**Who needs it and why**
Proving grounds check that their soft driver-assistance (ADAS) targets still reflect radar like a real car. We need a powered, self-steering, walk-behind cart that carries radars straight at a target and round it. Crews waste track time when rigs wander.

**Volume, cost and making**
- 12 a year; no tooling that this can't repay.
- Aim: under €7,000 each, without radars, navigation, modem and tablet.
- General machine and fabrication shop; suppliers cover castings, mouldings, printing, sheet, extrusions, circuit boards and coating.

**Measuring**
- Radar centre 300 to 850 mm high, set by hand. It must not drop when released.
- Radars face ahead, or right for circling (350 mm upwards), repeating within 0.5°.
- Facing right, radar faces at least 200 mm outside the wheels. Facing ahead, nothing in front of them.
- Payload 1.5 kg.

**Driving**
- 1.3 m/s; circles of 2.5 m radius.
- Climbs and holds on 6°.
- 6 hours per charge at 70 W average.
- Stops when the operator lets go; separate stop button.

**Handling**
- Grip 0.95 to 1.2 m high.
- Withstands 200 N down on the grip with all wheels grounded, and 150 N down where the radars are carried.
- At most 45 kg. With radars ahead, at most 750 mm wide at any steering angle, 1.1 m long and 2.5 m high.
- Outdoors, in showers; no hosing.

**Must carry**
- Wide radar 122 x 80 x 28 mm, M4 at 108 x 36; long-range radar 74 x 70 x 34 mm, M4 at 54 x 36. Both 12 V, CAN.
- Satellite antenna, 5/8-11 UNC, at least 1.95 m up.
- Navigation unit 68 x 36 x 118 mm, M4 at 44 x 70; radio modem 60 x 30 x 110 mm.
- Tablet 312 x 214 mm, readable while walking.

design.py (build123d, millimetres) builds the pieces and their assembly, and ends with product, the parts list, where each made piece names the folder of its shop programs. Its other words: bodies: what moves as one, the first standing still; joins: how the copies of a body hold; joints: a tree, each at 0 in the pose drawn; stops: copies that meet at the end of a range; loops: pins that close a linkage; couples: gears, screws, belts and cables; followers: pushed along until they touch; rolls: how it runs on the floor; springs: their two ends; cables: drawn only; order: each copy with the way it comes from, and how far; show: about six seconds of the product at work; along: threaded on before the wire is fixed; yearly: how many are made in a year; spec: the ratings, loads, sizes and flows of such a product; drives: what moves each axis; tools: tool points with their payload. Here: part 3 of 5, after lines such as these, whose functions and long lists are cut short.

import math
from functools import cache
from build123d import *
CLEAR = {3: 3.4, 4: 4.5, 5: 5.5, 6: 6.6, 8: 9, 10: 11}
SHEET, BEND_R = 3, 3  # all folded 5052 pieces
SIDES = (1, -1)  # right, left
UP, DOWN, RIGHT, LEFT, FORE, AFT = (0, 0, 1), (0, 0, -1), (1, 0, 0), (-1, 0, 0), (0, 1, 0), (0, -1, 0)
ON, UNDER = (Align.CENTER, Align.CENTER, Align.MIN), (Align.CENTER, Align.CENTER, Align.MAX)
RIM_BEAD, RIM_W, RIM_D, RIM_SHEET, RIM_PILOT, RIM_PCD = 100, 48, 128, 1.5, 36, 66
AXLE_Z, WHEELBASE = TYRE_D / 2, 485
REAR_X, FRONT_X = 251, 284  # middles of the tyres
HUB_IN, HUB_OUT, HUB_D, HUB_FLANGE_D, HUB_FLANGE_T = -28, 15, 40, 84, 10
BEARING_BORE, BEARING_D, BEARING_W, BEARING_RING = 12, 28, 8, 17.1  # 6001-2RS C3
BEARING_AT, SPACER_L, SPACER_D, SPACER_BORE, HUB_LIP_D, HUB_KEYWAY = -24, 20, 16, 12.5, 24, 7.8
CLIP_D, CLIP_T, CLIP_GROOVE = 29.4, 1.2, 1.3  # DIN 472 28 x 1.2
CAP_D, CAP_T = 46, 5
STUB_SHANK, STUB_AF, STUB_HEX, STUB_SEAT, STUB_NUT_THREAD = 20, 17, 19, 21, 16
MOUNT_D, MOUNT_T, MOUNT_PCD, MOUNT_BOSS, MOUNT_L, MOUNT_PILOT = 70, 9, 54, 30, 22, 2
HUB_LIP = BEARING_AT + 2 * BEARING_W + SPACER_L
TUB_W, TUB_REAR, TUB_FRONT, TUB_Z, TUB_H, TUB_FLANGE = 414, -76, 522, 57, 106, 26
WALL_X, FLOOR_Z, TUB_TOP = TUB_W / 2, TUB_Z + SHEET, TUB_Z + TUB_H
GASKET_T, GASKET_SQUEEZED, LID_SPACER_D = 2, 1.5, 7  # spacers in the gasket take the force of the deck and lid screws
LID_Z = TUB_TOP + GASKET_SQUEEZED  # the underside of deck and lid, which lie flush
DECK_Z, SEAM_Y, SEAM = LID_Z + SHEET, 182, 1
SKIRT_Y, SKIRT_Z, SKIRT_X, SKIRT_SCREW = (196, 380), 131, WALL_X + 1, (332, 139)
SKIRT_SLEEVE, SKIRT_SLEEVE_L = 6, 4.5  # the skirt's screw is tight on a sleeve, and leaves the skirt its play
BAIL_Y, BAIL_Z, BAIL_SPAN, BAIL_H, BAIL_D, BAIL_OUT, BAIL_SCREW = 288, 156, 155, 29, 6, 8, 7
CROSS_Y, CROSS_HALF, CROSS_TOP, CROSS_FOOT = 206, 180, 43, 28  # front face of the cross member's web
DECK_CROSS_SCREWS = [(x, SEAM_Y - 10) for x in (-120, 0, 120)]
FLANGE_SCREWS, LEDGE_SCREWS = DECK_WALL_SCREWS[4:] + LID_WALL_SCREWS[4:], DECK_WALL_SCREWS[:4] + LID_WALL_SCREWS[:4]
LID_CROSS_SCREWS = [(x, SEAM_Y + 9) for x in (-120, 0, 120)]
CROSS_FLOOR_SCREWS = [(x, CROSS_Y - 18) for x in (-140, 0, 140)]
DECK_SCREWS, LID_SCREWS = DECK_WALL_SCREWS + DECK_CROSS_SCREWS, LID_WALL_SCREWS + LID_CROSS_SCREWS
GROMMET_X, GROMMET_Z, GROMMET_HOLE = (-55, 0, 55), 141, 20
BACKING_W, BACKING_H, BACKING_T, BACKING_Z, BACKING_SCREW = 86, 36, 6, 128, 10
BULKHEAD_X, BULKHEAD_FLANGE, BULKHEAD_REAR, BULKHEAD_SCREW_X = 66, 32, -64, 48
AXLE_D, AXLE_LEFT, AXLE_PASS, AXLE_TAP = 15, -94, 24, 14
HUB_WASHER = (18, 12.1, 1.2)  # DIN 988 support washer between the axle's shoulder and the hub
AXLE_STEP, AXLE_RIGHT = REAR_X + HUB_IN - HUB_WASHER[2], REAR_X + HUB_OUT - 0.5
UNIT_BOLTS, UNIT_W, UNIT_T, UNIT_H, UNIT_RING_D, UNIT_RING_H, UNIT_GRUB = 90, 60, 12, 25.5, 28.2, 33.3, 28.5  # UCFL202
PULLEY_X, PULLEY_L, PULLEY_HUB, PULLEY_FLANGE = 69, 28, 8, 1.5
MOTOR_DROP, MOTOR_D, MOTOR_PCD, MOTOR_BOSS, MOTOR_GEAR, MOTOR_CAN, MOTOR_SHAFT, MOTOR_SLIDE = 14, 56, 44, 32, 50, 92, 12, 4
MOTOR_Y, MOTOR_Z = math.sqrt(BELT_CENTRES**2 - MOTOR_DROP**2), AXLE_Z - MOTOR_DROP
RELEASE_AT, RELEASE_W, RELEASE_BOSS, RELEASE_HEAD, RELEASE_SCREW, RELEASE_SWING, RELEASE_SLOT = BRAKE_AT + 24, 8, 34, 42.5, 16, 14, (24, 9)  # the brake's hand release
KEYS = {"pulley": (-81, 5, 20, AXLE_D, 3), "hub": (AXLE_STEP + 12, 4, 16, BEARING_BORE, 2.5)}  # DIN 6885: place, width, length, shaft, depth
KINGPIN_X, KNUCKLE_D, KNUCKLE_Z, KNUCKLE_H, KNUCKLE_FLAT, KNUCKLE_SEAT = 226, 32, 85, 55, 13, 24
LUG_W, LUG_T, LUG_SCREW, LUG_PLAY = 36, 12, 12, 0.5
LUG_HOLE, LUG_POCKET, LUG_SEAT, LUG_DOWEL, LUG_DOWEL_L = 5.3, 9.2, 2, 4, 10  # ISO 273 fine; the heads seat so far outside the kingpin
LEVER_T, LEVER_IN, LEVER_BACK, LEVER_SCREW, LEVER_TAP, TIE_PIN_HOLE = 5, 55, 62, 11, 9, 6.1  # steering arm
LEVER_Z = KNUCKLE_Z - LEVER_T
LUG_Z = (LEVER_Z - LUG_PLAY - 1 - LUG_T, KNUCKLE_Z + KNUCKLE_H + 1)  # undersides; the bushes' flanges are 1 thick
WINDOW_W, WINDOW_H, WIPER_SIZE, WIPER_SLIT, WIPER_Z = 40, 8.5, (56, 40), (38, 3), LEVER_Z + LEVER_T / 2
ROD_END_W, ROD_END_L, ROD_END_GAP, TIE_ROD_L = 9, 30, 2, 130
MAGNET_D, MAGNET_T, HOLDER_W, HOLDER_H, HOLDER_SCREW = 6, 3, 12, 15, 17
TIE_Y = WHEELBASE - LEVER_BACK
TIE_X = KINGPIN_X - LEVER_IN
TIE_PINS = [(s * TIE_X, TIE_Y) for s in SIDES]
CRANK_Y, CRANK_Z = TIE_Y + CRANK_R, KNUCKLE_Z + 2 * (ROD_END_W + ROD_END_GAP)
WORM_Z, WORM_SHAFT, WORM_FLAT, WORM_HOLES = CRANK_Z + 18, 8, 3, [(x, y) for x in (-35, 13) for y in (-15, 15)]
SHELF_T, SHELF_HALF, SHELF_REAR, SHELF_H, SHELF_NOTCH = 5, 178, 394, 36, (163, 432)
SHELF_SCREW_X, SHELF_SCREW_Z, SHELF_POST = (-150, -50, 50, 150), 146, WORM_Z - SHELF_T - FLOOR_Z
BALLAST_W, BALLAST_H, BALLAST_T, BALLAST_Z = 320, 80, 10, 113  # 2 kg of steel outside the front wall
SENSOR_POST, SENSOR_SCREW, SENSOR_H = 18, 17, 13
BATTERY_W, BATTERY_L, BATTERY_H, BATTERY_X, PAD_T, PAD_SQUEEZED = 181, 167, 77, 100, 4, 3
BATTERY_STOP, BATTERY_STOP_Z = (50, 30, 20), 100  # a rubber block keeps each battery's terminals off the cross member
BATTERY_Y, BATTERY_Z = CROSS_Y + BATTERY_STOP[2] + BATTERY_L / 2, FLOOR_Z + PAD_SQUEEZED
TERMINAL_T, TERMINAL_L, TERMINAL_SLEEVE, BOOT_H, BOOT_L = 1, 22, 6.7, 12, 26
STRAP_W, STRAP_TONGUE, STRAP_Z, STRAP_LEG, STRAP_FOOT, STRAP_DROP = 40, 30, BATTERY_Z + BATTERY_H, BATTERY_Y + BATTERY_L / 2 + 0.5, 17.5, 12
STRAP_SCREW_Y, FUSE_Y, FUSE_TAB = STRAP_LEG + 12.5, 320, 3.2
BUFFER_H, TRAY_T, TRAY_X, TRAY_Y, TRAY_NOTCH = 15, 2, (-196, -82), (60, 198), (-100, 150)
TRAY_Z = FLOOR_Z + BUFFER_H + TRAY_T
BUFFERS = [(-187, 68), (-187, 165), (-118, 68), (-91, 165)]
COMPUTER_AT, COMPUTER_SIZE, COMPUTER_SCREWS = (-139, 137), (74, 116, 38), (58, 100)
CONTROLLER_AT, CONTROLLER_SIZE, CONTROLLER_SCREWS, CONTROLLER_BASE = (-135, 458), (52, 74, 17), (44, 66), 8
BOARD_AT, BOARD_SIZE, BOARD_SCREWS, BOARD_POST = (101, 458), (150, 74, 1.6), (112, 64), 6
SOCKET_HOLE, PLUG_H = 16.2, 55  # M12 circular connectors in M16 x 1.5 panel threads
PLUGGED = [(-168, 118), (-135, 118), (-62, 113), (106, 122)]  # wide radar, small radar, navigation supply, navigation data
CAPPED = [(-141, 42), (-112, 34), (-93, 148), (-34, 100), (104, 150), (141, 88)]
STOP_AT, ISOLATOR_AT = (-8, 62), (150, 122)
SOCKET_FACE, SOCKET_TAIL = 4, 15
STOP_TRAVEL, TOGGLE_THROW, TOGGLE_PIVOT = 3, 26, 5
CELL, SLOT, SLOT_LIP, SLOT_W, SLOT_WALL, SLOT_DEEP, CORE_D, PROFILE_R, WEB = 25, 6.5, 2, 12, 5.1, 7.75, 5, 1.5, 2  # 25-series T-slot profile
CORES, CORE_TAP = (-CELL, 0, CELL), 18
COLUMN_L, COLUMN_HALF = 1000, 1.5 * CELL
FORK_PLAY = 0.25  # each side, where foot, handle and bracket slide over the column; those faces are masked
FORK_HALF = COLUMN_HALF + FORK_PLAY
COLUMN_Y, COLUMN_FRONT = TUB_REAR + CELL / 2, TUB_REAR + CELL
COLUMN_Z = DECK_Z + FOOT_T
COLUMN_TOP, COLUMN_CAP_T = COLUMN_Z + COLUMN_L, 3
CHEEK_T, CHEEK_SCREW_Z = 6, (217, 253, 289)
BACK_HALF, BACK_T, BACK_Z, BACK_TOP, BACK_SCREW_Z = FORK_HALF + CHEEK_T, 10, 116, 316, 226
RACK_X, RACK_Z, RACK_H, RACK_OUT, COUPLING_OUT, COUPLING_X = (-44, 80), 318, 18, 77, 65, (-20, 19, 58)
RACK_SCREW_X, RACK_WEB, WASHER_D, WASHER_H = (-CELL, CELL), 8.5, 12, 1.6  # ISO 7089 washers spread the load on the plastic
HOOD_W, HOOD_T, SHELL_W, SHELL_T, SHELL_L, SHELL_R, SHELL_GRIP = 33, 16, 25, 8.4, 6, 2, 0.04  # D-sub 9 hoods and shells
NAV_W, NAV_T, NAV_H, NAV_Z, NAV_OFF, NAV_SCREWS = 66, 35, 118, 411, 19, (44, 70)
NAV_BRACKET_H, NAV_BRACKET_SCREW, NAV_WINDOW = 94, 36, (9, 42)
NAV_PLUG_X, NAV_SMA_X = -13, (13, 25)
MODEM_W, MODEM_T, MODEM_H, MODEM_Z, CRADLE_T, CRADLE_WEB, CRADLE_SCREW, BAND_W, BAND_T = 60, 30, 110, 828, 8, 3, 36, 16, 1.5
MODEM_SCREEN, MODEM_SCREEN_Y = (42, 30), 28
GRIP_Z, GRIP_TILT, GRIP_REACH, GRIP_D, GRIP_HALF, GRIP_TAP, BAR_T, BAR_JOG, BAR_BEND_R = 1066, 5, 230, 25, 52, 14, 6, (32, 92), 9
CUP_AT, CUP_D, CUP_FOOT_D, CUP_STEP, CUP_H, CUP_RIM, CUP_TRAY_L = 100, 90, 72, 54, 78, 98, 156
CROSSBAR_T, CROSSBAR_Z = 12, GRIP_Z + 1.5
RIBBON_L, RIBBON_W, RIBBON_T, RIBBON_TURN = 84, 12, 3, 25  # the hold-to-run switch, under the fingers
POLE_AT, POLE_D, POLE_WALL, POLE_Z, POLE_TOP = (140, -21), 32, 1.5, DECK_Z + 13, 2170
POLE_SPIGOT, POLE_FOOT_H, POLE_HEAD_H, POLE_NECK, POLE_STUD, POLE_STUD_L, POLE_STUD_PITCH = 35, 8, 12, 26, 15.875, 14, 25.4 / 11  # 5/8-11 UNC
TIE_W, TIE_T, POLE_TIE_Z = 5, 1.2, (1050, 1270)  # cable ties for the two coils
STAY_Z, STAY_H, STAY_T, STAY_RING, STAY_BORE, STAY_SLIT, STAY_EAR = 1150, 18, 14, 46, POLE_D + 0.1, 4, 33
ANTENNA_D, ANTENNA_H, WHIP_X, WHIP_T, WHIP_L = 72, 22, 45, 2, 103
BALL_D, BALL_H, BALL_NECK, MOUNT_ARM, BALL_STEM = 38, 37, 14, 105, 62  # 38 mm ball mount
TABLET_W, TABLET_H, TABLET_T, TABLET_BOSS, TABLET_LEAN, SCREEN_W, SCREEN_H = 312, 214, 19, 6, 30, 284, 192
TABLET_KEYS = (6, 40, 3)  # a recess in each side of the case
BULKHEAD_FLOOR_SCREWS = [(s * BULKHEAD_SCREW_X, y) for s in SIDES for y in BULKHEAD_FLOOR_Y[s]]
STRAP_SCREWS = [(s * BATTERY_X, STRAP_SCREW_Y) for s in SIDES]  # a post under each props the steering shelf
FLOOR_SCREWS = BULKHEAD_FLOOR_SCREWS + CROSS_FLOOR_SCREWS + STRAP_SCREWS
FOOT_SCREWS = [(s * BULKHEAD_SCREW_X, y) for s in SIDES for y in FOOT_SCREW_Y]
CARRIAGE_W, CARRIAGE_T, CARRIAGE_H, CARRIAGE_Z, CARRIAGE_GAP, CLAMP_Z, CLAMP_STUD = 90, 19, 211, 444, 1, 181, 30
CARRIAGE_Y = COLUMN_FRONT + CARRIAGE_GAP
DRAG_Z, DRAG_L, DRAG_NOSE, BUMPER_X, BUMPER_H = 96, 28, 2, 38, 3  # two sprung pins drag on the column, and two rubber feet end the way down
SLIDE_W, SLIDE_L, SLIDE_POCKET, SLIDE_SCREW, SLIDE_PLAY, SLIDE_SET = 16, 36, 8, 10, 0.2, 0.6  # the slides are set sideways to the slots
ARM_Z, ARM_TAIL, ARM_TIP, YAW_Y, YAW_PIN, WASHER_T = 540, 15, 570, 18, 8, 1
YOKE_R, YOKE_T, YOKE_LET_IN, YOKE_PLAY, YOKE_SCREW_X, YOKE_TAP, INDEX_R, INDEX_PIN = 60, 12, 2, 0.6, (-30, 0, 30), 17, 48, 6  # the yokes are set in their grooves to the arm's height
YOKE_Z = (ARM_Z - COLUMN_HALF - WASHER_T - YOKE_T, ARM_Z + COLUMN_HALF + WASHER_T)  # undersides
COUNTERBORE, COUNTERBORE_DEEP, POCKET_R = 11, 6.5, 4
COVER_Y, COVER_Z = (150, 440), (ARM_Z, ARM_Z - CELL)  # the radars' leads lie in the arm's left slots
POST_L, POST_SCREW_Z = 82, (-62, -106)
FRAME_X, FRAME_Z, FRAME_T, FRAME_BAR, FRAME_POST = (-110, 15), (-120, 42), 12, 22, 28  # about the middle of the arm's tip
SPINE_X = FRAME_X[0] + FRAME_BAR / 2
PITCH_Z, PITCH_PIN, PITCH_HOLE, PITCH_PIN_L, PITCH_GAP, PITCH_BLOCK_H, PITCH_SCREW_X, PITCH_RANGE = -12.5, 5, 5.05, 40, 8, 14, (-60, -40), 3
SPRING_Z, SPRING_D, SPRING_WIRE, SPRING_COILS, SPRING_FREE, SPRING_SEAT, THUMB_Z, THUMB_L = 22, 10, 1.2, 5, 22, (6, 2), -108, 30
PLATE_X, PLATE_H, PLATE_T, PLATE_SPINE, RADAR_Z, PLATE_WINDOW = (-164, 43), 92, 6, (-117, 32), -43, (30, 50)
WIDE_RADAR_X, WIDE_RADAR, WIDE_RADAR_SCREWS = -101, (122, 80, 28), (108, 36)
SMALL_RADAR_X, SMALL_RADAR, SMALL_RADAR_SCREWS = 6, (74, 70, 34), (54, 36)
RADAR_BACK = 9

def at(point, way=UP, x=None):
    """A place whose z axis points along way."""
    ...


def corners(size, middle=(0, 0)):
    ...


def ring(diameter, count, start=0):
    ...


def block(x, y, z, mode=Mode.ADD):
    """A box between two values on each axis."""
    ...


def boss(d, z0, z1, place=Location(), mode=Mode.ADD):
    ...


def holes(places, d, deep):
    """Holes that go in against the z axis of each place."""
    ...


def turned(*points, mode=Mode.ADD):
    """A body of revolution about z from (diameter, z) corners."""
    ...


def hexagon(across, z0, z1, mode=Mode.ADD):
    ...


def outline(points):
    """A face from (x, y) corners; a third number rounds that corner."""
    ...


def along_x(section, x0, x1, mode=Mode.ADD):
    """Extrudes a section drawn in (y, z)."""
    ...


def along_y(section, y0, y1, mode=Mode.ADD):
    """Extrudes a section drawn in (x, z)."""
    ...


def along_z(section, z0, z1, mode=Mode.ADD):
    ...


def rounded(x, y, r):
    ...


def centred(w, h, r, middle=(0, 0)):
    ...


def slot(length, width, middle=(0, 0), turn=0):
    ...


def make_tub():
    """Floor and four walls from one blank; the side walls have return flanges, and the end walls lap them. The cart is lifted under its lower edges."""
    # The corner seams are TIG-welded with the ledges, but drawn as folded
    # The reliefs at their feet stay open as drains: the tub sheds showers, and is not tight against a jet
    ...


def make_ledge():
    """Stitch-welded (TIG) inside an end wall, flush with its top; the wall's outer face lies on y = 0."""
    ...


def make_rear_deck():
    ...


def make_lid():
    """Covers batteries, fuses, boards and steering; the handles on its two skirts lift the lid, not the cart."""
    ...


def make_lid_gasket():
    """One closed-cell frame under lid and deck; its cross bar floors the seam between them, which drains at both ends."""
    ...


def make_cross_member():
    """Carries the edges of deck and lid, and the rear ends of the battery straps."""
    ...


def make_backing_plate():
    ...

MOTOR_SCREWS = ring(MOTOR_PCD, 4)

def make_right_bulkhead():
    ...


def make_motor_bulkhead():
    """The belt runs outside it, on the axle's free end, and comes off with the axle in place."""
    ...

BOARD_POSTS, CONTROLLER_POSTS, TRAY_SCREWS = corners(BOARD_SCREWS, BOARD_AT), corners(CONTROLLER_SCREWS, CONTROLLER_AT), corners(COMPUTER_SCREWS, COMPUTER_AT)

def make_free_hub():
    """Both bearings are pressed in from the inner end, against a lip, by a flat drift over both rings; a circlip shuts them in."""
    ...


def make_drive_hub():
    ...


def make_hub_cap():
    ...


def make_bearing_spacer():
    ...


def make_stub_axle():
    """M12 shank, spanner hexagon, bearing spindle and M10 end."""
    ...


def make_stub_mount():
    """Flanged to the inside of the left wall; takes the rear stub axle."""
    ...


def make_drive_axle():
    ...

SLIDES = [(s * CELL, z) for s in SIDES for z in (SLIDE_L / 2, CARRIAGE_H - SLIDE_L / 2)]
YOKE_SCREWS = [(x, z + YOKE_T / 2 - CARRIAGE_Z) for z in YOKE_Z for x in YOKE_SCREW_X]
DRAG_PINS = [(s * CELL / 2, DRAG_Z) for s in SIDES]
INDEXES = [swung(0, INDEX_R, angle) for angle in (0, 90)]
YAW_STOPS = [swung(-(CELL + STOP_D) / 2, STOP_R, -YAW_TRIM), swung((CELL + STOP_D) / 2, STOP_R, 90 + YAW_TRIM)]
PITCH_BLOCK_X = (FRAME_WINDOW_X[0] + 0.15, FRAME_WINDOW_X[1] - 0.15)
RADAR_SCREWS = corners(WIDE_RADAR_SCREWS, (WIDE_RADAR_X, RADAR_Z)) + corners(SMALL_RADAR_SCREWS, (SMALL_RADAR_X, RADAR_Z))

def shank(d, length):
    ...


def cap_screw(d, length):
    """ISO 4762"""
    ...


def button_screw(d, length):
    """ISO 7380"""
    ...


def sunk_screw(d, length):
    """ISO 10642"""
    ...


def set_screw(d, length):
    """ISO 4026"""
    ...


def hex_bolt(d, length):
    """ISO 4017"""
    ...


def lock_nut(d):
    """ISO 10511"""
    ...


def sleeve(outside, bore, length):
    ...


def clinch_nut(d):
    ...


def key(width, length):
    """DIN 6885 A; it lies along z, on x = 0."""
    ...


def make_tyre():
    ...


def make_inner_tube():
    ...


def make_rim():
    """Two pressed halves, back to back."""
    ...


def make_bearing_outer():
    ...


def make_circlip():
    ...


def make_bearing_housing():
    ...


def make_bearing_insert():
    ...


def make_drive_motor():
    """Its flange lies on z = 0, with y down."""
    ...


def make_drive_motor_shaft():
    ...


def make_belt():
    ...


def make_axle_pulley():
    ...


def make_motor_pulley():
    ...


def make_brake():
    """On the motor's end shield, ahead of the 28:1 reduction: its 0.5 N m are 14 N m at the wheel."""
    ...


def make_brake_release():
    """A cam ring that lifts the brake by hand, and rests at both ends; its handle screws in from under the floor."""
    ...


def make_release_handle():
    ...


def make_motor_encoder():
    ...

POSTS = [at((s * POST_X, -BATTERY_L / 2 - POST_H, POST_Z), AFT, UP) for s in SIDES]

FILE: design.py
def make_fuse_holder():
    with BuildPart() as holder:
        along_z(rounded((-7, 7), (-44, -6), 3), 0, 15)
        along_z(rounded((-6, 6), (-10, 6), 3), 0, FUSE_TAB)
        holes([(0, 0, FUSE_TAB)], CLEAR[4], FUSE_TAB)
    return holder.part


def make_computer():
    w, l, h = COMPUTER_SIZE
    with BuildPart() as computer:
        along_z(centred(w, l, 3), 0, h)
        for k in range(-4, 5):
            block((k * 7 - 2, k * 7 + 2), (-l, l), (h - 6, h), Mode.SUBTRACT)
        holes([at((x, y, 0), DOWN) for x, y in corners(COMPUTER_SCREWS)], 3, 6)
    return computer.part


def make_motor_controller():
    w, l, h = CONTROLLER_SIZE
    with BuildPart() as controller:
        along_z(centred(w, l, 3), 0, CONTROLLER_BASE)
        block((-16, 16), (-22, 22), (CONTROLLER_BASE, h))
        for s in SIDES:
            block((-16, 16), (s * 26, s * 35), (CONTROLLER_BASE, h + 1))  # screw terminals
        holes([(x, y, CONTROLLER_BASE) for x, y in corners(CONTROLLER_SCREWS)], CLEAR[3], CONTROLLER_BASE)
    return controller.part


def make_rubber_mount():
    with BuildPart() as mount:
        boss(15, 0, BUFFER_H)
        holes([(0, 0, BUFFER_H), at((0, 0, 0), DOWN)], 4, 6)
    return mount.part


def make_grommet():
    with BuildPart() as grommet:
        turned((14, 2), (24, 2), (25, 1), (25, 0), (GROMMET_HOLE, 0), (GROMMET_HOLE, -SHEET), (22, -SHEET), (19, -SHEET - 3), (14, -SHEET - 3))
    return grommet.part


@cache
def make_socket():
    with BuildPart() as socket:
        turned((0, -SOCKET_TAIL - 4), (9, -SOCKET_TAIL - 4), (9, -SOCKET_TAIL), (16, -SOCKET_TAIL), (16, 0), (20, 0), (20, SOCKET_FACE), (12, SOCKET_FACE), (12, -5), (8.4, -5), (8.4, 2), (0, 2))
    return socket.part


@cache
def panel_nut(d, across):
    with BuildPart() as nut:
        hexagon(across, 0, 3)
        boss(d, 0, 3, mode=Mode.SUBTRACT)
    return nut.part


@cache
def make_plug():
    with BuildPart() as plug:
        turned((8.7, -8), (12, -8), (12, 0), (20, 0), (20, 12), (18, 12), (18, 14), (19, 14), (19, 34), (16, 36), (16, 44), (10, PLUG_H - 4), (0, PLUG_H - 4), (0, 0), (8.7, 0))
    return plug.part


def make_socket_cap():
    with BuildPart() as cap:
        turned((8.7, -7), (12, -7), (12, 0), (22, 0), (22, 12), (19, 15), (0, 15), (0, 0), (8.7, 0))
        with PolarLocations(11.6, 10):
            Cylinder(1.6, 15, align=ON, mode=Mode.SUBTRACT)
    return cap.part


def make_stop_button():
    with BuildPart() as button:
        turned((0, -32), (15, -32), (15, -14), (16, -14), (16, 0), (22, 0), (22, 7), (10.1, 7), (10.1, -6), (0, -6))
    return button.part


def make_stop_button_head():
    with BuildPart() as head:
        turned((0, -6 + STOP_TRAVEL), (10, -6 + STOP_TRAVEL), (10, 10), (19, 10), (19, 14), (15, 17), (0, 18))
    return head.part


def make_isolator():
    """The deck's upper face lies on z = 0."""
    with BuildPart() as switch:
        block((-14.5, 14.5), (-9.5, 9.5), (-SHEET - 20, -SHEET))
        boss(12, -SHEET, 9)
        for x in (-9.5, 0):
            block((x - 0.4, x + 0.4), (-8, 8), (-SHEET - 28, -SHEET - 20))
        with Locations((0, 0, TOGGLE_PIVOT)):
            Sphere(4.35, mode=Mode.SUBTRACT)
            Cylinder(3.4, 5, align=ON, mode=Mode.SUBTRACT)
    return switch.part


def make_isolator_lever():
    with BuildPart() as lever:
        with Locations(Location((0, 0, TOGGLE_PIVOT), (0, -TOGGLE_THROW / 2, 0))):
            Sphere(4.3)
            Cone(2, 3, 19, align=ON)
            with Locations((0, 0, 19)):
                Sphere(3)
    return lever.part


def make_grip_switch():
    """A sealed ribbon that closes wherever it is squeezed; it lies along the grip, on its +x side."""
    with BuildPart() as ribbon:
        boss(GRIP_D + 2 * RIBBON_T, -RIBBON_L / 2, RIBBON_L / 2)
        block((0, GRIP_D), (-RIBBON_W / 2, RIBBON_W / 2), (-RIBBON_L, RIBBON_L), Mode.INTERSECT)
        boss(GRIP_D, -RIBBON_L, RIBBON_L, mode=Mode.SUBTRACT)
    return ribbon.part


def make_navigation_unit():
    """Its back lies on z = 0, with y up."""
    with BuildPart() as unit:
        along_y(rounded((-NAV_W / 2, NAV_W / 2), (0, NAV_T), 5), -NAV_H / 2, NAV_H / 2)
        for s in SIDES:
            along_y(rounded((-NAV_W / 2 - 1, NAV_W / 2 + 1), (0, NAV_T + 1), 5), s * (NAV_H / 2 - 4), s * NAV_H / 2)  # end caps
            for z in (11, 17, 23):
                block((s * (NAV_W / 2 - 1), s * NAV_W), (4 - NAV_H / 2, NAV_H / 2 - 4), (z - 1, z + 1), Mode.SUBTRACT)
        holes([at((x, y, 0), DOWN) for x, y in corners(NAV_SCREWS)], 4, 7)
        along_y(centred(SHELL_W, SHELL_T, SHELL_R, (NAV_PLUG_X, NAV_T / 2)), NAV_H / 2 - SHELL_L, NAV_H / 2, Mode.SUBTRACT)
        holes([at((x, NAV_H / 2, NAV_T / 2), FORE) for x in NAV_SMA_X], 6.35, 6)
    return unit.part


def make_hood():
    """A D-sub plug in its hood; its shell points down."""
    with BuildPart() as hood:
        along_y(outline([(-HOOD_W / 2, 0), (HOOD_W / 2, 0), (HOOD_W / 2, 20, 4), (6, 38, 4), (6, 44), (-6, 44), (-6, 38, 4), (-HOOD_W / 2, 20, 4)]), -HOOD_T / 2, HOOD_T / 2)
        along_z(centred(SHELL_W + SHELL_GRIP, SHELL_T + SHELL_GRIP, SHELL_R), -SHELL_L, 0)
    return hood.part


def make_coupling():
    """Two mated D-sub hoods; their collar rests on the rack."""
    with BuildPart() as coupling:
        along_z(centred(HOOD_W, HOOD_T, 3), -RACK_H - 10, 0)
        along_z(centred(HOOD_W + 4, HOOD_T + 3, 3), 0, 5)
        along_z(centred(HOOD_W - 10, HOOD_T - 2, 4), 5, 13)
        boss(11, -RACK_H - 22, -RACK_H - 10)
    return coupling.part


def make_sma_plug():
    with BuildPart() as plug:
        hexagon(8, 0, 7)
        boss(6.35, -5, 18)
    return plug.part


def make_wifi_antenna():
    with BuildPart() as antenna:
        along_y(slot(56, 30, (-4, 52), 90), -12, -5)
        fillet(antenna.edges(), 2)
        boss(6.35, -5, 30)
        block((-3, 3), (-7, 0), (26, 30))
        hexagon(8, 0, 7)
    return antenna.part


def make_modem():
    """Its back lies on z = 0, with y up."""
    with BuildPart() as modem:
        along_z(centred(MODEM_W, MODEM_H, 5), 0, MODEM_T)
        fillet(modem.faces().sort_by(Axis.Z)[-1].edges(), 3)
        along_z(centred(*MODEM_SCREEN, 1, (0, MODEM_SCREEN_Y)), MODEM_T - 1, MODEM_T, Mode.SUBTRACT)
        for x in (-15, -5, 5, 15):
            boss(7, MODEM_T, MODEM_T + 0.8, Pos(x, -40))
        holes([at((0, MODEM_H / 2, MODEM_T / 2), FORE)], 11, 6)
        along_y(centred(SHELL_W, SHELL_T, SHELL_R, (0, MODEM_T / 2)), -MODEM_H / 2, SHELL_L - MODEM_H / 2, Mode.SUBTRACT)
    return modem.part


def make_modem_screen():
    with BuildPart() as screen:
        along_z(centred(*MODEM_SCREEN, 1, (0, MODEM_SCREEN_Y)), MODEM_T - 1, MODEM_T - 0.2)
    return screen.part


def make_tnc_plug():
    with BuildPart() as plug:
        turned((0, -5), (11, -5), (11, 0), (15, 0), (15, 12), (11, 12), (11, 18), (0, 18))
        boss(14, -9, 12, at((0, 0, 23), FORE))
    return plug.part


def make_modem_band():
    """A hook-and-loop band round modem and cradle, with its loose end."""
    back, front, half = -2 * BAND_T, -CRADLE_T - MODEM_T, MODEM_W / 2
    with BuildPart() as band:
        along_z(rounded((-half - BAND_T, half + BAND_T), (front - BAND_T, back + BAND_T), BAND_T + 0.5), -BAND_W / 2, BAND_W / 2)
        along_z(rounded((-half, half), (front, back), 0.1), -BAND_W / 2, BAND_W / 2, Mode.SUBTRACT)
        block((-half - 32, -half - 1), (front + 2, front + 2 + BAND_T), (-BAND_W / 2, BAND_W / 2))
    return band.part


def make_antenna():
    with BuildPart() as antenna:
        with BuildSketch(Plane.XZ):
            r = ANTENNA_D / 2
            add(outline([(POLE_STUD / 2, 0), (r, 0), (r, ANTENNA_H - 6, 8), (r - 16, ANTENNA_H, 30), (0, ANTENNA_H), (0, 14), (POLE_STUD / 2, 14)]))
        revolve(axis=Axis.Z)
        boss(8, ANTENNA_D / 2 - 4, ANTENNA_D / 2 + 8, at((0, 0, 8), LEFT))
    return antenna.part


def make_whip():
    with BuildPart() as whip:
        turned((0, -WHIP_L), (4, -WHIP_L), (4, 6 - WHIP_L), (2.5, 6 - WHIP_L), (2.5, -48), (6, -46), (7, -30), (20, -22), (24, -3), (24, 0), (6, 0), (6, 6), (0, 6))
    return whip.part


def radar(size, screws):
    """Its aluminium back lies on z = 0, with y up; the radome is the second piece."""
    with BuildPart() as back:
        along_z(centred(*size[:2], 5), 0, RADAR_BACK)
        holes([at((x, y, 0), DOWN) for x, y in corners(screws)], 4, 7.5)
    return back.part


def radome(size, plug):
    with BuildPart() as cover:
        along_z(centred(*size[:2], 5), RADAR_BACK, size[2])
        fillet(cover.faces().sort_by(Axis.Z)[-1].edges(), 3)
        along_z(rounded(*plug, 3), RADAR_BACK, RADAR_BACK + 14)  # eight-pin plug for supply and CAN
    return cover.part


def make_wide_radar():
    return radar(WIDE_RADAR, WIDE_RADAR_SCREWS)


def make_wide_radome():
    return radome(WIDE_RADAR, ((WIDE_RADAR[0] / 2 - 5, WIDE_RADAR[0] / 2 + 20), (-10, 16)))


def make_small_radar():
    return radar(SMALL_RADAR, SMALL_RADAR_SCREWS)


def make_small_radome():
    return radome(SMALL_RADAR, ((-26, 0), (-SMALL_RADAR[1] / 2 - 16, 5 - SMALL_RADAR[1] / 2)))


# ================================================================ bought: fittings
def make_drink_holder():
    t, r, foot = 0.8, CUP_D / 2, CUP_FOOT_D / 2
    with BuildPart() as cup:
        with BuildSketch(Plane.XZ):
            add(outline([(3, -CUP_H - 12), (5, -CUP_H - 12), (5, -CUP_H), (foot, -CUP_H, 5), (foot, -CUP_STEP, 2), (r, -CUP_STEP, 4), (r, 0), (CUP_RIM / 2, 0), (CUP_RIM / 2, t), (r - t, t, 0.7),
                 (r - t, t - CUP_STEP, 4 - t), (foot - t, t - CUP_STEP, 2 + t), (foot - t, t - CUP_H, 5 - t), (3, t - CUP_H)]))
        revolve(axis=Axis.Z)
    return cup.part

def make_handle_block():
    """The skirt lies on x = 0 and the bail turns about y, at x = BAIL_OUT."""
    r = BAIL_D / 2
    with BuildPart() as part:
        along_y(outline([(0, -11), (BAIL_OUT + 5, -11, 2), (BAIL_OUT + 5, 5, 3), (0, 5)]), -7, 7)
        block((BAIL_OUT - r, BAIL_OUT + 5), (-r - 0.1, r + 0.1), (-r, 5), Mode.SUBTRACT)
        boss(3.1, -6, 6, at((BAIL_OUT, 0, 0), FORE), Mode.SUBTRACT)
        holes([at((0, 0, -BAIL_SCREW), LEFT)], 4, 9)
    return part.part


def make_handle_bail():
    half = BAIL_SPAN / 2
    with BuildPart() as bail:
        with BuildLine(Plane.YZ) as path:
            FilletPolyline((-half, 0), (-half, BAIL_H), (half, BAIL_H), (half, 0), radius=10)
        with BuildSketch():
            with Locations((0, -half)):
                Circle(BAIL_D / 2)
        sweep(path=path.line)
        for s in SIDES:
            boss(3, -5.9, 5.9, at((0, s * half, 0), FORE))
    return bail.part


def make_pole_tie():
    with BuildPart() as tie:
        boss(POLE_D + 2 * TIE_T, 0, TIE_W)
        block((POLE_D / 2, POLE_D / 2 + 6), (-3, 3), (-1, TIE_W + 1))
        boss(POLE_D, -1, TIE_W + 1, mode=Mode.SUBTRACT)
    return tie.part


def make_base_ball():
    with BuildPart() as ball:
        turned(*shank(6, 15), (6, 0), (24, 0), (24, 3), (BALL_NECK, 8), (BALL_NECK, BALL_H - 10), (0, BALL_H - 10))
        with Locations((0, 0, BALL_H)):
            Sphere(BALL_D / 2)
    return ball.part


def make_socket_arm():
    """Two jaws that a wing knob draws onto both balls; the lower ball's centre is the origin."""
    middle, end, gap = MOUNT_ARM / 2, 11, BALL_NECK / 2 + 0.5
    with BuildPart() as arm:
        with BuildSketch(Plane.XZ):
            add(outline([(0, -end), (19, -end), (23, -2, 12), (26, middle, 400), (23, MOUNT_ARM + 2, 12), (19, MOUNT_ARM + end), (0, MOUNT_ARM + end)]))
        revolve(axis=Axis.Z)
        block((-2, 2), (-30, 30), (-end, MOUNT_ARM + end), Mode.SUBTRACT)
        for z, s in ((0, -1), (MOUNT_ARM, 1)):
            along_y(slot(60, 2 * gap, (0, z + s * (30 - gap)), 90), -30, 30, Mode.SUBTRACT)
            with Locations((0, 0, z)):
                Sphere(BALL_D / 2, mode=Mode.SUBTRACT)
        screw = at((0, 0, middle), LEFT)
        boss(7, -28, 30, screw)
        boss(13, -29, -22, screw)
        boss(16, 22, 42, screw)
        along_x(slot(60, 12, (0, middle), 90), -54, -40)
    return arm.part


def make_tablet_ball():
    with BuildPart() as ball:
        Sphere(BALL_D / 2)
        turned((0, 10), (BALL_NECK, 10), (BALL_NECK, BALL_STEM - 16), (42, BALL_STEM - 7), (42, BALL_STEM), (6, BALL_STEM), (6, BALL_STEM + 9), (0, BALL_STEM + 9))
    return ball.part


def make_tablet():
    """In its rugged case; the boss on its back lies on z = 0, with y up."""
    back, face = TABLET_BOSS, TABLET_BOSS + TABLET_T
    with BuildPart() as tablet:
        along_z(centred(TABLET_W - 6, TABLET_H - 6, 10), back, face - 1)
        for a in SIDES:
            for b in SIDES:  # corner bumpers
                along_z(centred(56, 44, 9, (a * (TABLET_W / 2 - 28), b * (TABLET_H / 2 - 22))), back, face)
        along_z(centred(SCREEN_W, SCREEN_H, 4), face - 4, face, Mode.SUBTRACT)
        for s in SIDES:
            along_z(centred(*TABLET_KEYS[:2], 2, (s * (SCREEN_W + TABLET_W - 6) / 4, 0)), face - 1 - TABLET_KEYS[2], face, Mode.SUBTRACT)
        along_z(centred(60, 16, 4, (0, TABLET_H / 2 + 0.5)), back + 2, face)  # pen holder
        boss(56, 0, back)
        holes([at((0, 0, 0), DOWN)], 6, 11)
    return tablet.part


def make_tablet_screen():
    with BuildPart() as screen:
        along_z(centred(SCREEN_W - 2.4, SCREEN_H - 2.4, 3), TABLET_BOSS + TABLET_T - 4, TABLET_BOSS + TABLET_T - 2.5)
    return screen.part


# ================================================================ places
def spots(points, z, way=UP):
    return [at((x, y, z), way) for x, y in points]


def on_each(frames, *places):
    return [frame * place for frame in frames for place in places]


def side_turn(s):
    return Rot(0, 0, 0 if s > 0 else 180)


def column_back(x, z, out=0):
    return at((x, TUB_REAR - out, z), AFT, UP)


def column_side(s, z, out=0):
    return at((s * (COLUMN_HALF + out), COLUMN_Y, z), (s, 0, 0), UP)


def column_front(x, z, out=0):
    return at((x, COLUMN_FRONT + out, z), FORE, UP)


def facing_aft(y, z):
    return at((0, y, z), AFT, RIGHT)


INSIDE_X, WEB_X, FLANGE_Z = WALL_X - SHEET, BULKHEAD_X - SHEET, TUB_TOP - SHEET
TO_MOTOR = (0, MOTOR_Y, -MOTOR_DROP)
AXLE = at((0, 0, AXLE_Z), RIGHT, TO_MOTOR)
MOTOR = at((-WEB_X, MOTOR_Y, MOTOR_Z), LEFT, TO_MOTOR)
AXLE_PULLEY, MOTOR_PULLEY = at((-PULLEY_X, 0, AXLE_Z), LEFT, TO_MOTOR), MOTOR * Pos(0, 0, PULLEY_X - WEB_X)
MOTOR_CASE = at((-WEB_X, MOTOR_Y, MOTOR_Z), LEFT, FORE)
BATTERIES = [Pos(s * BATTERY_X, BATTERY_Y, BATTERY_Z) for s in SIDES]
CRANK = Pos(0, CRANK_Y, CRANK_Z)
FUSES = [(s * BATTERY_X, FUSE_Y) for s in SIDES]
UNITS = [at((INSIDE_X, 0, AXLE_Z), LEFT, AFT), at((-WEB_X, 0, AXLE_Z), RIGHT, FORE)]
FREE_WHEELS = [at((FRONT_X, WHEELBASE, AXLE_Z), RIGHT, FORE), at((-FRONT_X, WHEELBASE, AXLE_Z), LEFT, FORE), at((-REAR_X, 0, AXLE_Z), LEFT, FORE)]
DRIVE_WHEEL = AXLE * Pos(0, 0, REAR_X)
WHEELS = FREE_WHEELS + [DRIVE_WHEEL]
LUGS = [at((s * KINGPIN_X, WHEELBASE, z), way, (s, 0, 0)) for s in SIDES for z, way in ((LUG_Z[1] + LUG_T, DOWN), (LUG_Z[0], UP))]
TIE_LOW = KNUCKLE_Z + ROD_END_GAP
TIE_Z = {1: TIE_LOW + ROD_END_W / 2, -1: TIE_LOW + 1.5 * ROD_END_W}
ROD_ENDS = [at((x, TIE_Y, TIE_Z[s]), UP, (way, 0, 0)) for s in SIDES for x, way in ((0, s), (s * TIE_X, -s))]
SENSOR_POSTS = [(s * SENSOR_SCREW, CRANK_Y) for s in SIDES]
BAIL_X = SKIRT_X + SHEET
BAIL_ENDS = [(s, BAIL_Y + k * BAIL_SPAN / 2) for s in SIDES for k in SIDES]
HANDLE = Pos(0, COLUMN_Y, GRIP_Z) * Rot(-GRIP_TILT, 0, 0)
GRIP = HANDLE * at((0, -GRIP_REACH, 0), RIGHT, FORE)
NAV_Y, NAV_TOP = TUB_REAR - NAV_OFF - NAV_T / 2, NAV_Z + NAV_H / 2
MODEM_Y = TUB_REAR - CRADLE_T - MODEM_T / 2
WHIP_Z = POLE_TOP + POLE_HEAD_H
LOWER_BALL = Vector(0, COLUMN_Y, COLUMN_TOP + COLUMN_CAP_T + BALL_H)
UPPER_BALL = LOWER_BALL + Vector(0, 0, MOUNT_ARM)
TABLET_WAY = Vector(0, -math.cos(math.radians(TABLET_LEAN)), math.sin(math.radians(TABLET_LEAN)))
TABLET = at(UPPER_BALL + TABLET_WAY * BALL_STEM, TABLET_WAY, RIGHT)
YAW, YOKE_TOP = Pos(0, YAW_Y, 0), YOKE_Z[1] + YOKE_T
FRAME_FRONT = ARM_TIP + FRAME_T
PITCH_AT = (0, ARM_TIP + FRAME_T / 2, ARM_Z + PITCH_Z)
PLATE_Y = FRAME_FRONT + PITCH_GAP
WIDE_RADAR_AT, SMALL_RADAR_AT = [at((x, PLATE_Y + PLATE_T, ARM_Z + RADAR_Z), FORE, LEFT) for x in (WIDE_RADAR_X, SMALL_RADAR_X)]
THUMB_AT = (SPINE_X, PLATE_Y - THUMB_L, ARM_Z + THUMB_Z)
BACK_SCREWS = [(s * CELL, BACK_SCREW_Z) for s in SIDES]
RACK_SCREWS = [(x, RACK_Z + RACK_H / 2) for x in RACK_SCREW_X]
CRADLE_SCREWS = [(0, MODEM_Z + s * CRADLE_SCREW) for s in SIDES]
CROSSBAR_SCREWS = [(x, CROSSBAR_Z) for x in CORES]
CHEEK_SCREWS = [(s, z) for s in SIDES for z in CHEEK_SCREW_Z]
BRACKET_SCREWS = [(s, NAV_Z + k * NAV_BRACKET_SCREW) for s in SIDES for k in SIDES]
STAY_KNOBS = [(s * CELL, STAY_Z + STAY_H / 2) for s in SIDES]

PLACES = {
    "Ledge": [Pos(0, TUB_REAR, FLANGE_Z), Pos(0, TUB_FRONT, FLANGE_Z) * Rot(0, 0, 180)],
    "Ledge nut": spots(LEDGE_SCREWS, FLANGE_Z, DOWN),
    "Tub nut": spots(FLANGE_SCREWS, FLANGE_Z, DOWN),
    "Skirt nut": [at((s * INSIDE_X, *SKIRT_SCREW), (-s, 0, 0)) for s in SIDES],
    "Cross member nut": spots(DECK_CROSS_SCREWS + LID_CROSS_SCREWS, FLANGE_Z, DOWN),
    "Floor nut": spots(BULKHEAD_FLOOR_SCREWS + CROSS_FLOOR_SCREWS, FLOOR_Z + SHEET),
    "Floor screw": spots(FLOOR_SCREWS, TUB_Z, DOWN),
    "Foot nut": spots(FOOT_SCREWS, LID_Z - SHEET, DOWN),
    "Foot screw": [Pos(x, y, COLUMN_Z) for x, y in FOOT_SCREWS],
    "Bumper": spots([(s * BUMPER_X, CARRIAGE_Y + CARRIAGE_T / 2) for s in SIDES], COLUMN_Z, DOWN),
    "Deck screw": spots(DECK_SCREWS, DECK_Z),
    "Lid screw": spots(LID_SCREWS, DECK_Z),
    "Lid spacer": spots(LID_SCREWS + DECK_SCREWS, TUB_TOP),
    "Skirt sleeve": [at((s * WALL_X, *SKIRT_SCREW), (s, 0, 0)) for s in SIDES],
    "Skirt screw": [at((s * (WALL_X + SKIRT_SLEEVE_L), *SKIRT_SCREW), (s, 0, 0)) for s in SIDES],
    "Wiper": [at((s * INSIDE_X, WHEELBASE, WIPER_Z), (-s, 0, 0), (0, -s, 0)) for s in SIDES],
    "Handle block": [Pos(s * BAIL_X, y, BAIL_Z) * side_turn(s) for s, y in BAIL_ENDS],
    "Handle block screw": [at((s * SKIRT_X, y, BAIL_Z - BAIL_SCREW), (-s, 0, 0)) for s, y in BAIL_ENDS],
    "Handle bail": [Pos(s * (BAIL_X + BAIL_OUT), BAIL_Y, BAIL_Z) for s in SIDES],
    "Backing screw": [at((0, TUB_REAR, BACKING_Z + s * BACKING_SCREW), AFT) for s in SIDES],
    "Grommet": [at((x, CROSS_Y, GROMMET_Z), FORE) for x in GROMMET_X],
    "Battery pad": [Pos(s * BATTERY_X, BATTERY_Y, FLOOR_Z) for s in SIDES],
    "Battery": BATTERIES,
    "Battery lug": on_each(BATTERIES, *POSTS),
    "Terminal screw": on_each(BATTERIES, *[post * Pos(0, 0, TERMINAL_T) for post in POSTS]),
    "Terminal boot": on_each(BATTERIES, *POSTS),
    "Battery stop": [at((s * BATTERY_X, CROSS_Y, BATTERY_STOP_Z), FORE, LEFT) for s in SIDES],
    "Strap screw": spots(STRAP_SCREWS, WORM_Z + SHEET),
    "Shelf post": spots(STRAP_SCREWS, FLOOR_Z),
    "Main fuse": [Pos(x, y, STRAP_Z + SHEET) for x, y in FUSES],
    "Battery strap": [Pos(s * BATTERY_X, CROSS_Y, FLOOR_Z) for s in SIDES],
    "Fuse stud": spots(FUSES, STRAP_Z),
    "Fuse nut": spots(FUSES, STRAP_Z + SHEET + FUSE_TAB),
    "Rubber mount": spots(BUFFERS, FLOOR_Z),
    "Mount screw": spots(BUFFERS, TUB_Z, DOWN),
    "Tray screw": spots(BUFFERS, TRAY_Z),
    "Electronics screw": spots(TRAY_SCREWS, TRAY_Z - TRAY_T, DOWN),
    "Controller screw": spots(CONTROLLER_POSTS, WORM_Z + CONTROLLER_BASE),
    "Board standoff": spots(BOARD_POSTS, WORM_Z),
    "Board screw": spots(BOARD_POSTS, WORM_Z + BOARD_POST + BOARD_SIZE[2]),
    "Bearing housing": UNITS,
    "Bearing insert": UNITS,
    "Bearing grub screw": on_each(UNITS, at((0, AXLE_D / 2 + 6, UNIT_GRUB), FORE)),
    "Bearing bolt": on_each(UNITS, *[at((s * UNIT_BOLTS / 2, 0, -SHEET), DOWN) for s in SIDES]),
    "Bearing nut": on_each(UNITS, *[Pos(s * UNIT_BOLTS / 2, 0, UNIT_T) for s in SIDES]),
    "Motor screw": [at((-BULKHEAD_X, MOTOR_Y + y, MOTOR_Z + z), LEFT) for y, z in MOTOR_SCREWS],
    "Stub mount screw": [at((-WALL_X, y, AXLE_Z + z), LEFT) for y, z in ring(MOUNT_PCD, 4, 45)],
    "Stub axle": on_each(FREE_WHEELS, Pos(0, 0, BEARING_AT - STUB_SEAT)),
    "Free hub": FREE_WHEELS,
    "Wheel bearing outer": on_each(FREE_WHEELS, Pos(0, 0, HUB_LIP - BEARING_W), Pos(0, 0, BEARING_AT)),
    "Wheel bearing inner": on_each(FREE_WHEELS, Pos(0, 0, HUB_LIP - BEARING_W), Pos(0, 0, BEARING_AT)),
    "Bearing spacer": on_each(FREE_WHEELS, Pos(0, 0, BEARING_AT + BEARING_W)),
    "Circlip": on_each(FREE_WHEELS, Pos(0, 0, BEARING_AT - (CLIP_GROOVE + CLIP_T) / 2)),
    "Axle nut": on_each(FREE_WHEELS, Pos(0, 0, HUB_LIP)),
    "Rim": WHEELS,
    "Tyre": WHEELS,
    "Inner tube": WHEELS,
    "Wheel bolt": on_each(WHEELS, *spots(ring(RIM_PCD, 4), RIM_SHEET)),
    "Kingpin lug": LUGS,
    "Kingpin bush": on_each(LUGS, Pos(0, 0, LUG_T)),
    "Lug screw": on_each(LUGS, *[at((LUG_SEAT, s * LUG_SCREW, LUG_T / 2), RIGHT) for s in SIDES]),
    "Lug nut": on_each(LUGS, *[at((INSIDE_X - KINGPIN_X, s * LUG_SCREW, LUG_T / 2), LEFT) for s in SIDES]),
    "Lug dowel": on_each(LUGS[::2], at((INSIDE_X - KINGPIN_X, 0, LUG_T / 2), RIGHT)),
    "Knuckle": [Pos(s * KINGPIN_X, WHEELBASE, AXLE_Z) * side_turn(s) for s in SIDES],
    "Steering arm screw": spots([(s * KINGPIN_X, WHEELBASE + k * LEVER_SCREW) for s in SIDES for k in SIDES], LEVER_Z, DOWN),
    "Rod end": ROD_ENDS,
    "Rod end ball": ROD_ENDS,
    "Rod lock nut": on_each(ROD_ENDS, at((ROD_END_L, 0, 0), RIGHT)),
    "Tie rod": [at((s * (TIE_X + TIE_ROD_L) / 2, TIE_Y, TIE_Z[s]), (s, 0, 0)) for s in SIDES],
    "Rod end spacer": [Pos(TIE_X, TIE_Y, KNUCKLE_Z), Pos(0, TIE_Y, CRANK_Z - ROD_END_GAP)],
    "Tie pin nut": spots(TIE_PINS, LEVER_Z, DOWN),
    "Hole plug": spots(TIE_PINS, TUB_Z),
    "Holder screw": on_each([CRANK], *spots([(s * HOLDER_SCREW, 0) for s in SIDES], -HOLDER_H, DOWN)),
    "Shelf screw": [at((x, TUB_FRONT + BALLAST_T, SHELF_SCREW_Z), FORE) for x in SHELF_SCREW_X],
    "Steering motor screw": spots([(x, CRANK_Y + y) for x, y in WORM_HOLES], WORM_Z - SHELF_T, DOWN),
    "Sensor standoff": spots(SENSOR_POSTS, FLOOR_Z),
    "Sensor screw": spots(SENSOR_POSTS, TUB_Z, DOWN) + spots(SENSOR_POSTS, FLOOR_Z + SENSOR_POST + 3),
    "Radar socket": spots(PLUGGED[:2], DECK_Z),
    "Socket": spots(CAPPED[:-1], DECK_Z),
    "Panel nut": spots(PLUGGED + CAPPED + [STOP_AT], LID_Z, DOWN),
    "Plug": spots(PLUGGED[:2], DECK_Z + SOCKET_FACE),
    "Socket cap": spots(CAPPED, DECK_Z + SOCKET_FACE),
    "Column screw": spots([(x, COLUMN_Y) for x in CORES], DECK_Z, DOWN),
    "Slot nut": [column_back(x, z) for x, z in BACK_SCREWS + RACK_SCREWS + CRADLE_SCREWS + CROSSBAR_SCREWS]
    + [column_side(s, z) for s, z in CHEEK_SCREWS + BRACKET_SCREWS + [(s, GRIP_Z) for s in SIDES]],
    "Stay nut": [column_front(x, z) for x, z in STAY_KNOBS],
    "Wall screw": [column_back(s * CELL, BACKING_Z, BACK_T) * Rot(0, 0, 90) for s in SIDES],
    "Back plate screw": [column_back(x, z, BACK_T) for x, z in BACK_SCREWS],
    "Cheek": [at((s * FORK_HALF, COLUMN_Y, COLUMN_Z), (s, 0, 0), (0, s, 0)) for s in SIDES],
    "Cheek screw": [column_side(s, z, FORK_PLAY + CHEEK_T) for s, z in CHEEK_SCREWS],
    "Rack washer": [column_back(x, z, RACK_WEB) for x, z in RACK_SCREWS],
    "Rack screw": [column_back(x, z, RACK_WEB + WASHER_H) for x, z in RACK_SCREWS],
    "Coupling": [Pos(x, TUB_REAR - COUPLING_OUT, RACK_Z + RACK_H) for x in COUPLING_X],
    "Bracket screw": [column_side(s, z, FORK_PLAY + SHEET) for s, z in BRACKET_SCREWS],
    "Navigation screw": [at((x, TUB_REAR - NAV_OFF + SHEET, NAV_Z + z), FORE) for x, z in corners(NAV_SCREWS)],
    "Hood": [Pos(NAV_PLUG_X, NAV_Y, NAV_TOP), at((0, MODEM_Y, MODEM_Z - MODEM_H / 2), DOWN, RIGHT)],
    "Cradle washer": [column_back(x, z, CRADLE_WEB) for x, z in CRADLE_SCREWS],
    "Cradle screw": [column_back(x, z, CRADLE_WEB + WASHER_H) for x, z in CRADLE_SCREWS],
    "Handle bar": [HANDLE * Pos(s * FORK_HALF, 0, 0) * Rot(0, 0 if s > 0 else 180, 0) for s in SIDES],
    "Bar screw": [column_side(s, GRIP_Z, FORK_PLAY + BAR_T) for s in SIDES],
    "Crossbar screw": [column_back(x, z, CROSSBAR_T) for x, z in CROSSBAR_SCREWS],
    "Grip screw": [HANDLE * at((s * (GRIP_HALF + BAR_T), -GRIP_REACH, 0), (s, 0, 0)) for s in SIDES],
    "Cap screw": spots([(s * CELL, COLUMN_Y) for s in SIDES], COLUMN_TOP + COLUMN_CAP_T),
    "Stay knob": [column_front(x, z, STAY_T) for x, z in STAY_KNOBS],
    "Pole tie": [Pos(*POLE_AT, z) for z in POLE_TIE_Z],
    "Drag pin": [column_front(x, CARRIAGE_Z + z) for x, z in DRAG_PINS],
    "Slide": [at((x, COLUMN_FRONT, CARRIAGE_Z + z), FORE, LEFT) for x, z in SLIDES],
    "Slide screw": [at((x, CARRIAGE_Y + CARRIAGE_T, CARRIAGE_Z + z + s * SLIDE_SCREW), FORE) for x, z in SLIDES for s in SIDES],
    "Yoke screw": [at((x, CARRIAGE_Y + COUNTERBORE_DEEP, CARRIAGE_Z + z), AFT) for x, z in YOKE_SCREWS],
    "Thrust washer": on_each([YAW], Pos(0, 0, YOKE_Z[0] + YOKE_T), Pos(0, 0, YOKE_Z[1] - WASHER_T)),
    "Yaw stop": on_each([YAW], *spots(YAW_STOPS, YOKE_Z[0])),
    "Plunger body": on_each([YAW], *spots(INDEXES, YOKE_TOP)),
    "Plunger pin": on_each([YAW], *spots(INDEXES, YOKE_TOP)),
    "Slot cover": [at((-CELL / 2, sum(COVER_Y) / 2, z), LEFT, FORE) for z in COVER_Z],
    "Frame screw": [at((0, FRAME_FRONT - COUNTERBORE_DEEP, ARM_Z + z), FORE) for z in CORES],
    "Post screw": [at((0, FRAME_FRONT - COUNTERBORE_DEEP, ARM_Z + z), FORE) for z in POST_SCREW_Z],
    "Post nut": [at((0, ARM_TIP, ARM_Z + z), FORE, UP) for z in POST_SCREW_Z],
    "Pitch pin": [at((x + s * PITCH_PIN_L / 2, *PITCH_AT[1:]), (-s, 0, 0)) for s, x in zip(SIDES, PITCH_BLOCK_X)],
    "Pitch block screw": [at((x, PLATE_Y + PLATE_T, PITCH_AT[2]), FORE) for x in PITCH_SCREW_X],
    "Radar screw": [at((x, PLATE_Y, ARM_Z + z), AFT) for x, z in RADAR_SCREWS],
}


def copies(name, piece):
    return [place * piece for place in PLACES[name]]


def keyed(name):
    place, width, length, shaft, deep = KEYS[name]
    return AXLE * Pos(shaft / 2 - deep, 0, place) * key(width, length)


if __name__ == "__main__":
    assembly = Compound(children=[
        Pos(0, 0, TUB_Z) * make_tub(),  # Tub-1
        *copies("Ledge", make_ledge()),  # Ledge
        *copies("Ledge nut", clinch_nut(4)),  # Ledge nut
        *copies("Tub nut", clinch_nut(4)),  # Tub nut
        *copies("Skirt nut", clinch_nut(4)),  # Skirt nut
        Pos(0, CROSS_Y, FLOOR_Z) * make_cross_member(),  # Cross member-1
        *copies("Cross member nut", clinch_nut(4)),  # Cross member nut
        *copies("Grommet", make_grommet()),  # Grommet
        Pos(BULKHEAD_X, 0, FLOOR_Z) * make_right_bulkhead(),  # Right bulkhead-1
        Pos(-BULKHEAD_X, 0, FLOOR_Z) * make_motor_bulkhead(),  # Motor bulkhead-1
        *copies("Floor nut", clinch_nut(5)),  # Floor nut
        *copies("Floor screw", button_screw(5, 10)),  # Floor screw
        *copies("Foot nut", clinch_nut(6)),  # Foot nut
        at((0, TUB_REAR + SHEET, BACKING_Z), FORE, LEFT) * make_backing_plate(),  # Backing plate-1
        *copies("Backing screw", sunk_screw(3, 8)),  # Backing screw
        Pos(0, 0, LID_Z) * make_rear_deck(),  # Rear deck-1
        *copies("Deck screw", button_screw(4, 12)),  # Deck screw
        Pos(0, 0, LID_Z) * make_lid(),  # Lid-1
        Pos(0, 0, LID_Z - GASKET_T) * make_lid_gasket(),  # Lid gasket-1
        *copies("Lid screw", button_screw(4, 12)),  # Lid screw
        *copies("Lid spacer", sleeve(LID_SPACER_D, 4.3, GASKET_SQUEEZED)),  # Lid spacer
        *copies("Skirt sleeve", sleeve(SKIRT_SLEEVE, 4.2, SKIRT_SLEEVE_L)),  # Skirt sleeve
        *copies("Skirt screw", button_screw(4, 10)),  # Skirt screw
        *copies("Handle block", make_handle_block()),  # Handle block
        *copies("Handle bail", make_handle_bail()),  # Handle bail
        *copies("Handle block screw", sunk_screw(4, 10)),  # Handle block screw

        AXLE * make_drive_axle(),  # Drive axle-1
        keyed("pulley"),  # Pulley key-1
        keyed("hub"),  # Hub key-1
        *copies("Bearing housing", make_bearing_housing()),  # Bearing housing
        *copies("Bearing insert", make_bearing_insert()),  # Bearing insert
        *copies("Bearing grub screw", set_screw(6, 6)),  # Bearing grub screw
        *copies("Bearing bolt", hex_bolt(10, 30)),  # Bearing bolt
        *copies("Bearing nut", lock_nut(10)),  # Bearing nut
        MOTOR_CASE * make_drive_motor(),  # Drive motor-1
        MOTOR_CASE * make_brake(),  # Brake-1
        MOTOR_CASE * make_brake_release(),  # Brake release-1
        MOTOR_CASE * at((0, RELEASE_BOSS, -RELEASE_AT), FORE) * sleeve(8, 5.3, RELEASE_HEAD - RELEASE_BOSS),  # Release sleeve-1
        MOTOR_CASE * at((0, RELEASE_HEAD, -RELEASE_AT), FORE) * make_release_handle(),  # Release handle-1

        MOTOR_CASE * make_motor_encoder(),  # Motor encoder-1
        MOTOR * make_drive_motor_shaft(),  # Drive motor shaft-1
        *copies("Motor screw", cap_screw(5, 12)),  # Motor screw
        MOTOR_PULLEY * make_motor_pulley(),  # Motor pulley-1
        MOTOR_PULLEY * at((MOTOR_SHAFT / 2 + 5, 0, PULLEY_HUB / 2), RIGHT) * set_screw(4, 6),  # Motor pulley screw-1
        AXLE_PULLEY * make_axle_pulley(),  # Axle pulley-1
        AXLE_PULLEY * at((AXLE_D / 2 + 12, 0, PULLEY_HUB / 2), RIGHT) * set_screw(5, 10),  # Axle pulley screw-1
        AXLE_PULLEY * Pos(0, 0, (PULLEY_HUB + PULLEY_L) / 2) * make_belt(),  # Belt-1
        AXLE * Pos(0, 0, AXLE_STEP) * sleeve(*HUB_WASHER),  # Hub washer-1
        DRIVE_WHEEL * make_drive_hub(),  # Drive hub-1
        DRIVE_WHEEL * Pos(0, 0, HUB_OUT) * make_hub_cap(),  # Hub cap-1
        DRIVE_WHEEL * Pos(0, 0, HUB_OUT + CAP_T) * sunk_screw(5, 16),  # Hub screw-1

        at((-INSIDE_X, 0, AXLE_Z), LEFT, FORE) * make_stub_mount(),  # Stub mount-1
        *copies("Stub mount screw", button_screw(6, 12)),  # Stub mount screw
        *copies("Stub axle", make_stub_axle()),  # Stub axle
        *copies("Free hub", make_free_hub()),  # Free hub
        *copies("Wheel bearing outer", make_bearing_outer()),  # Wheel bearing outer
        *copies("Wheel bearing inner", sleeve(BEARING_RING, BEARING_BORE, BEARING_W)),  # Wheel bearing inner
        *copies("Bearing spacer", make_bearing_spacer()),  # Bearing spacer
        *copies("Circlip", make_circlip()),  # Circlip
        *copies("Axle nut", lock_nut(10)),  # Axle nut
        *copies("Rim", make_rim()),  # Rim
        *copies("Tyre", make_tyre()),  # Tyre
        *copies("Inner tube", make_inner_tube()),  # Inner tube
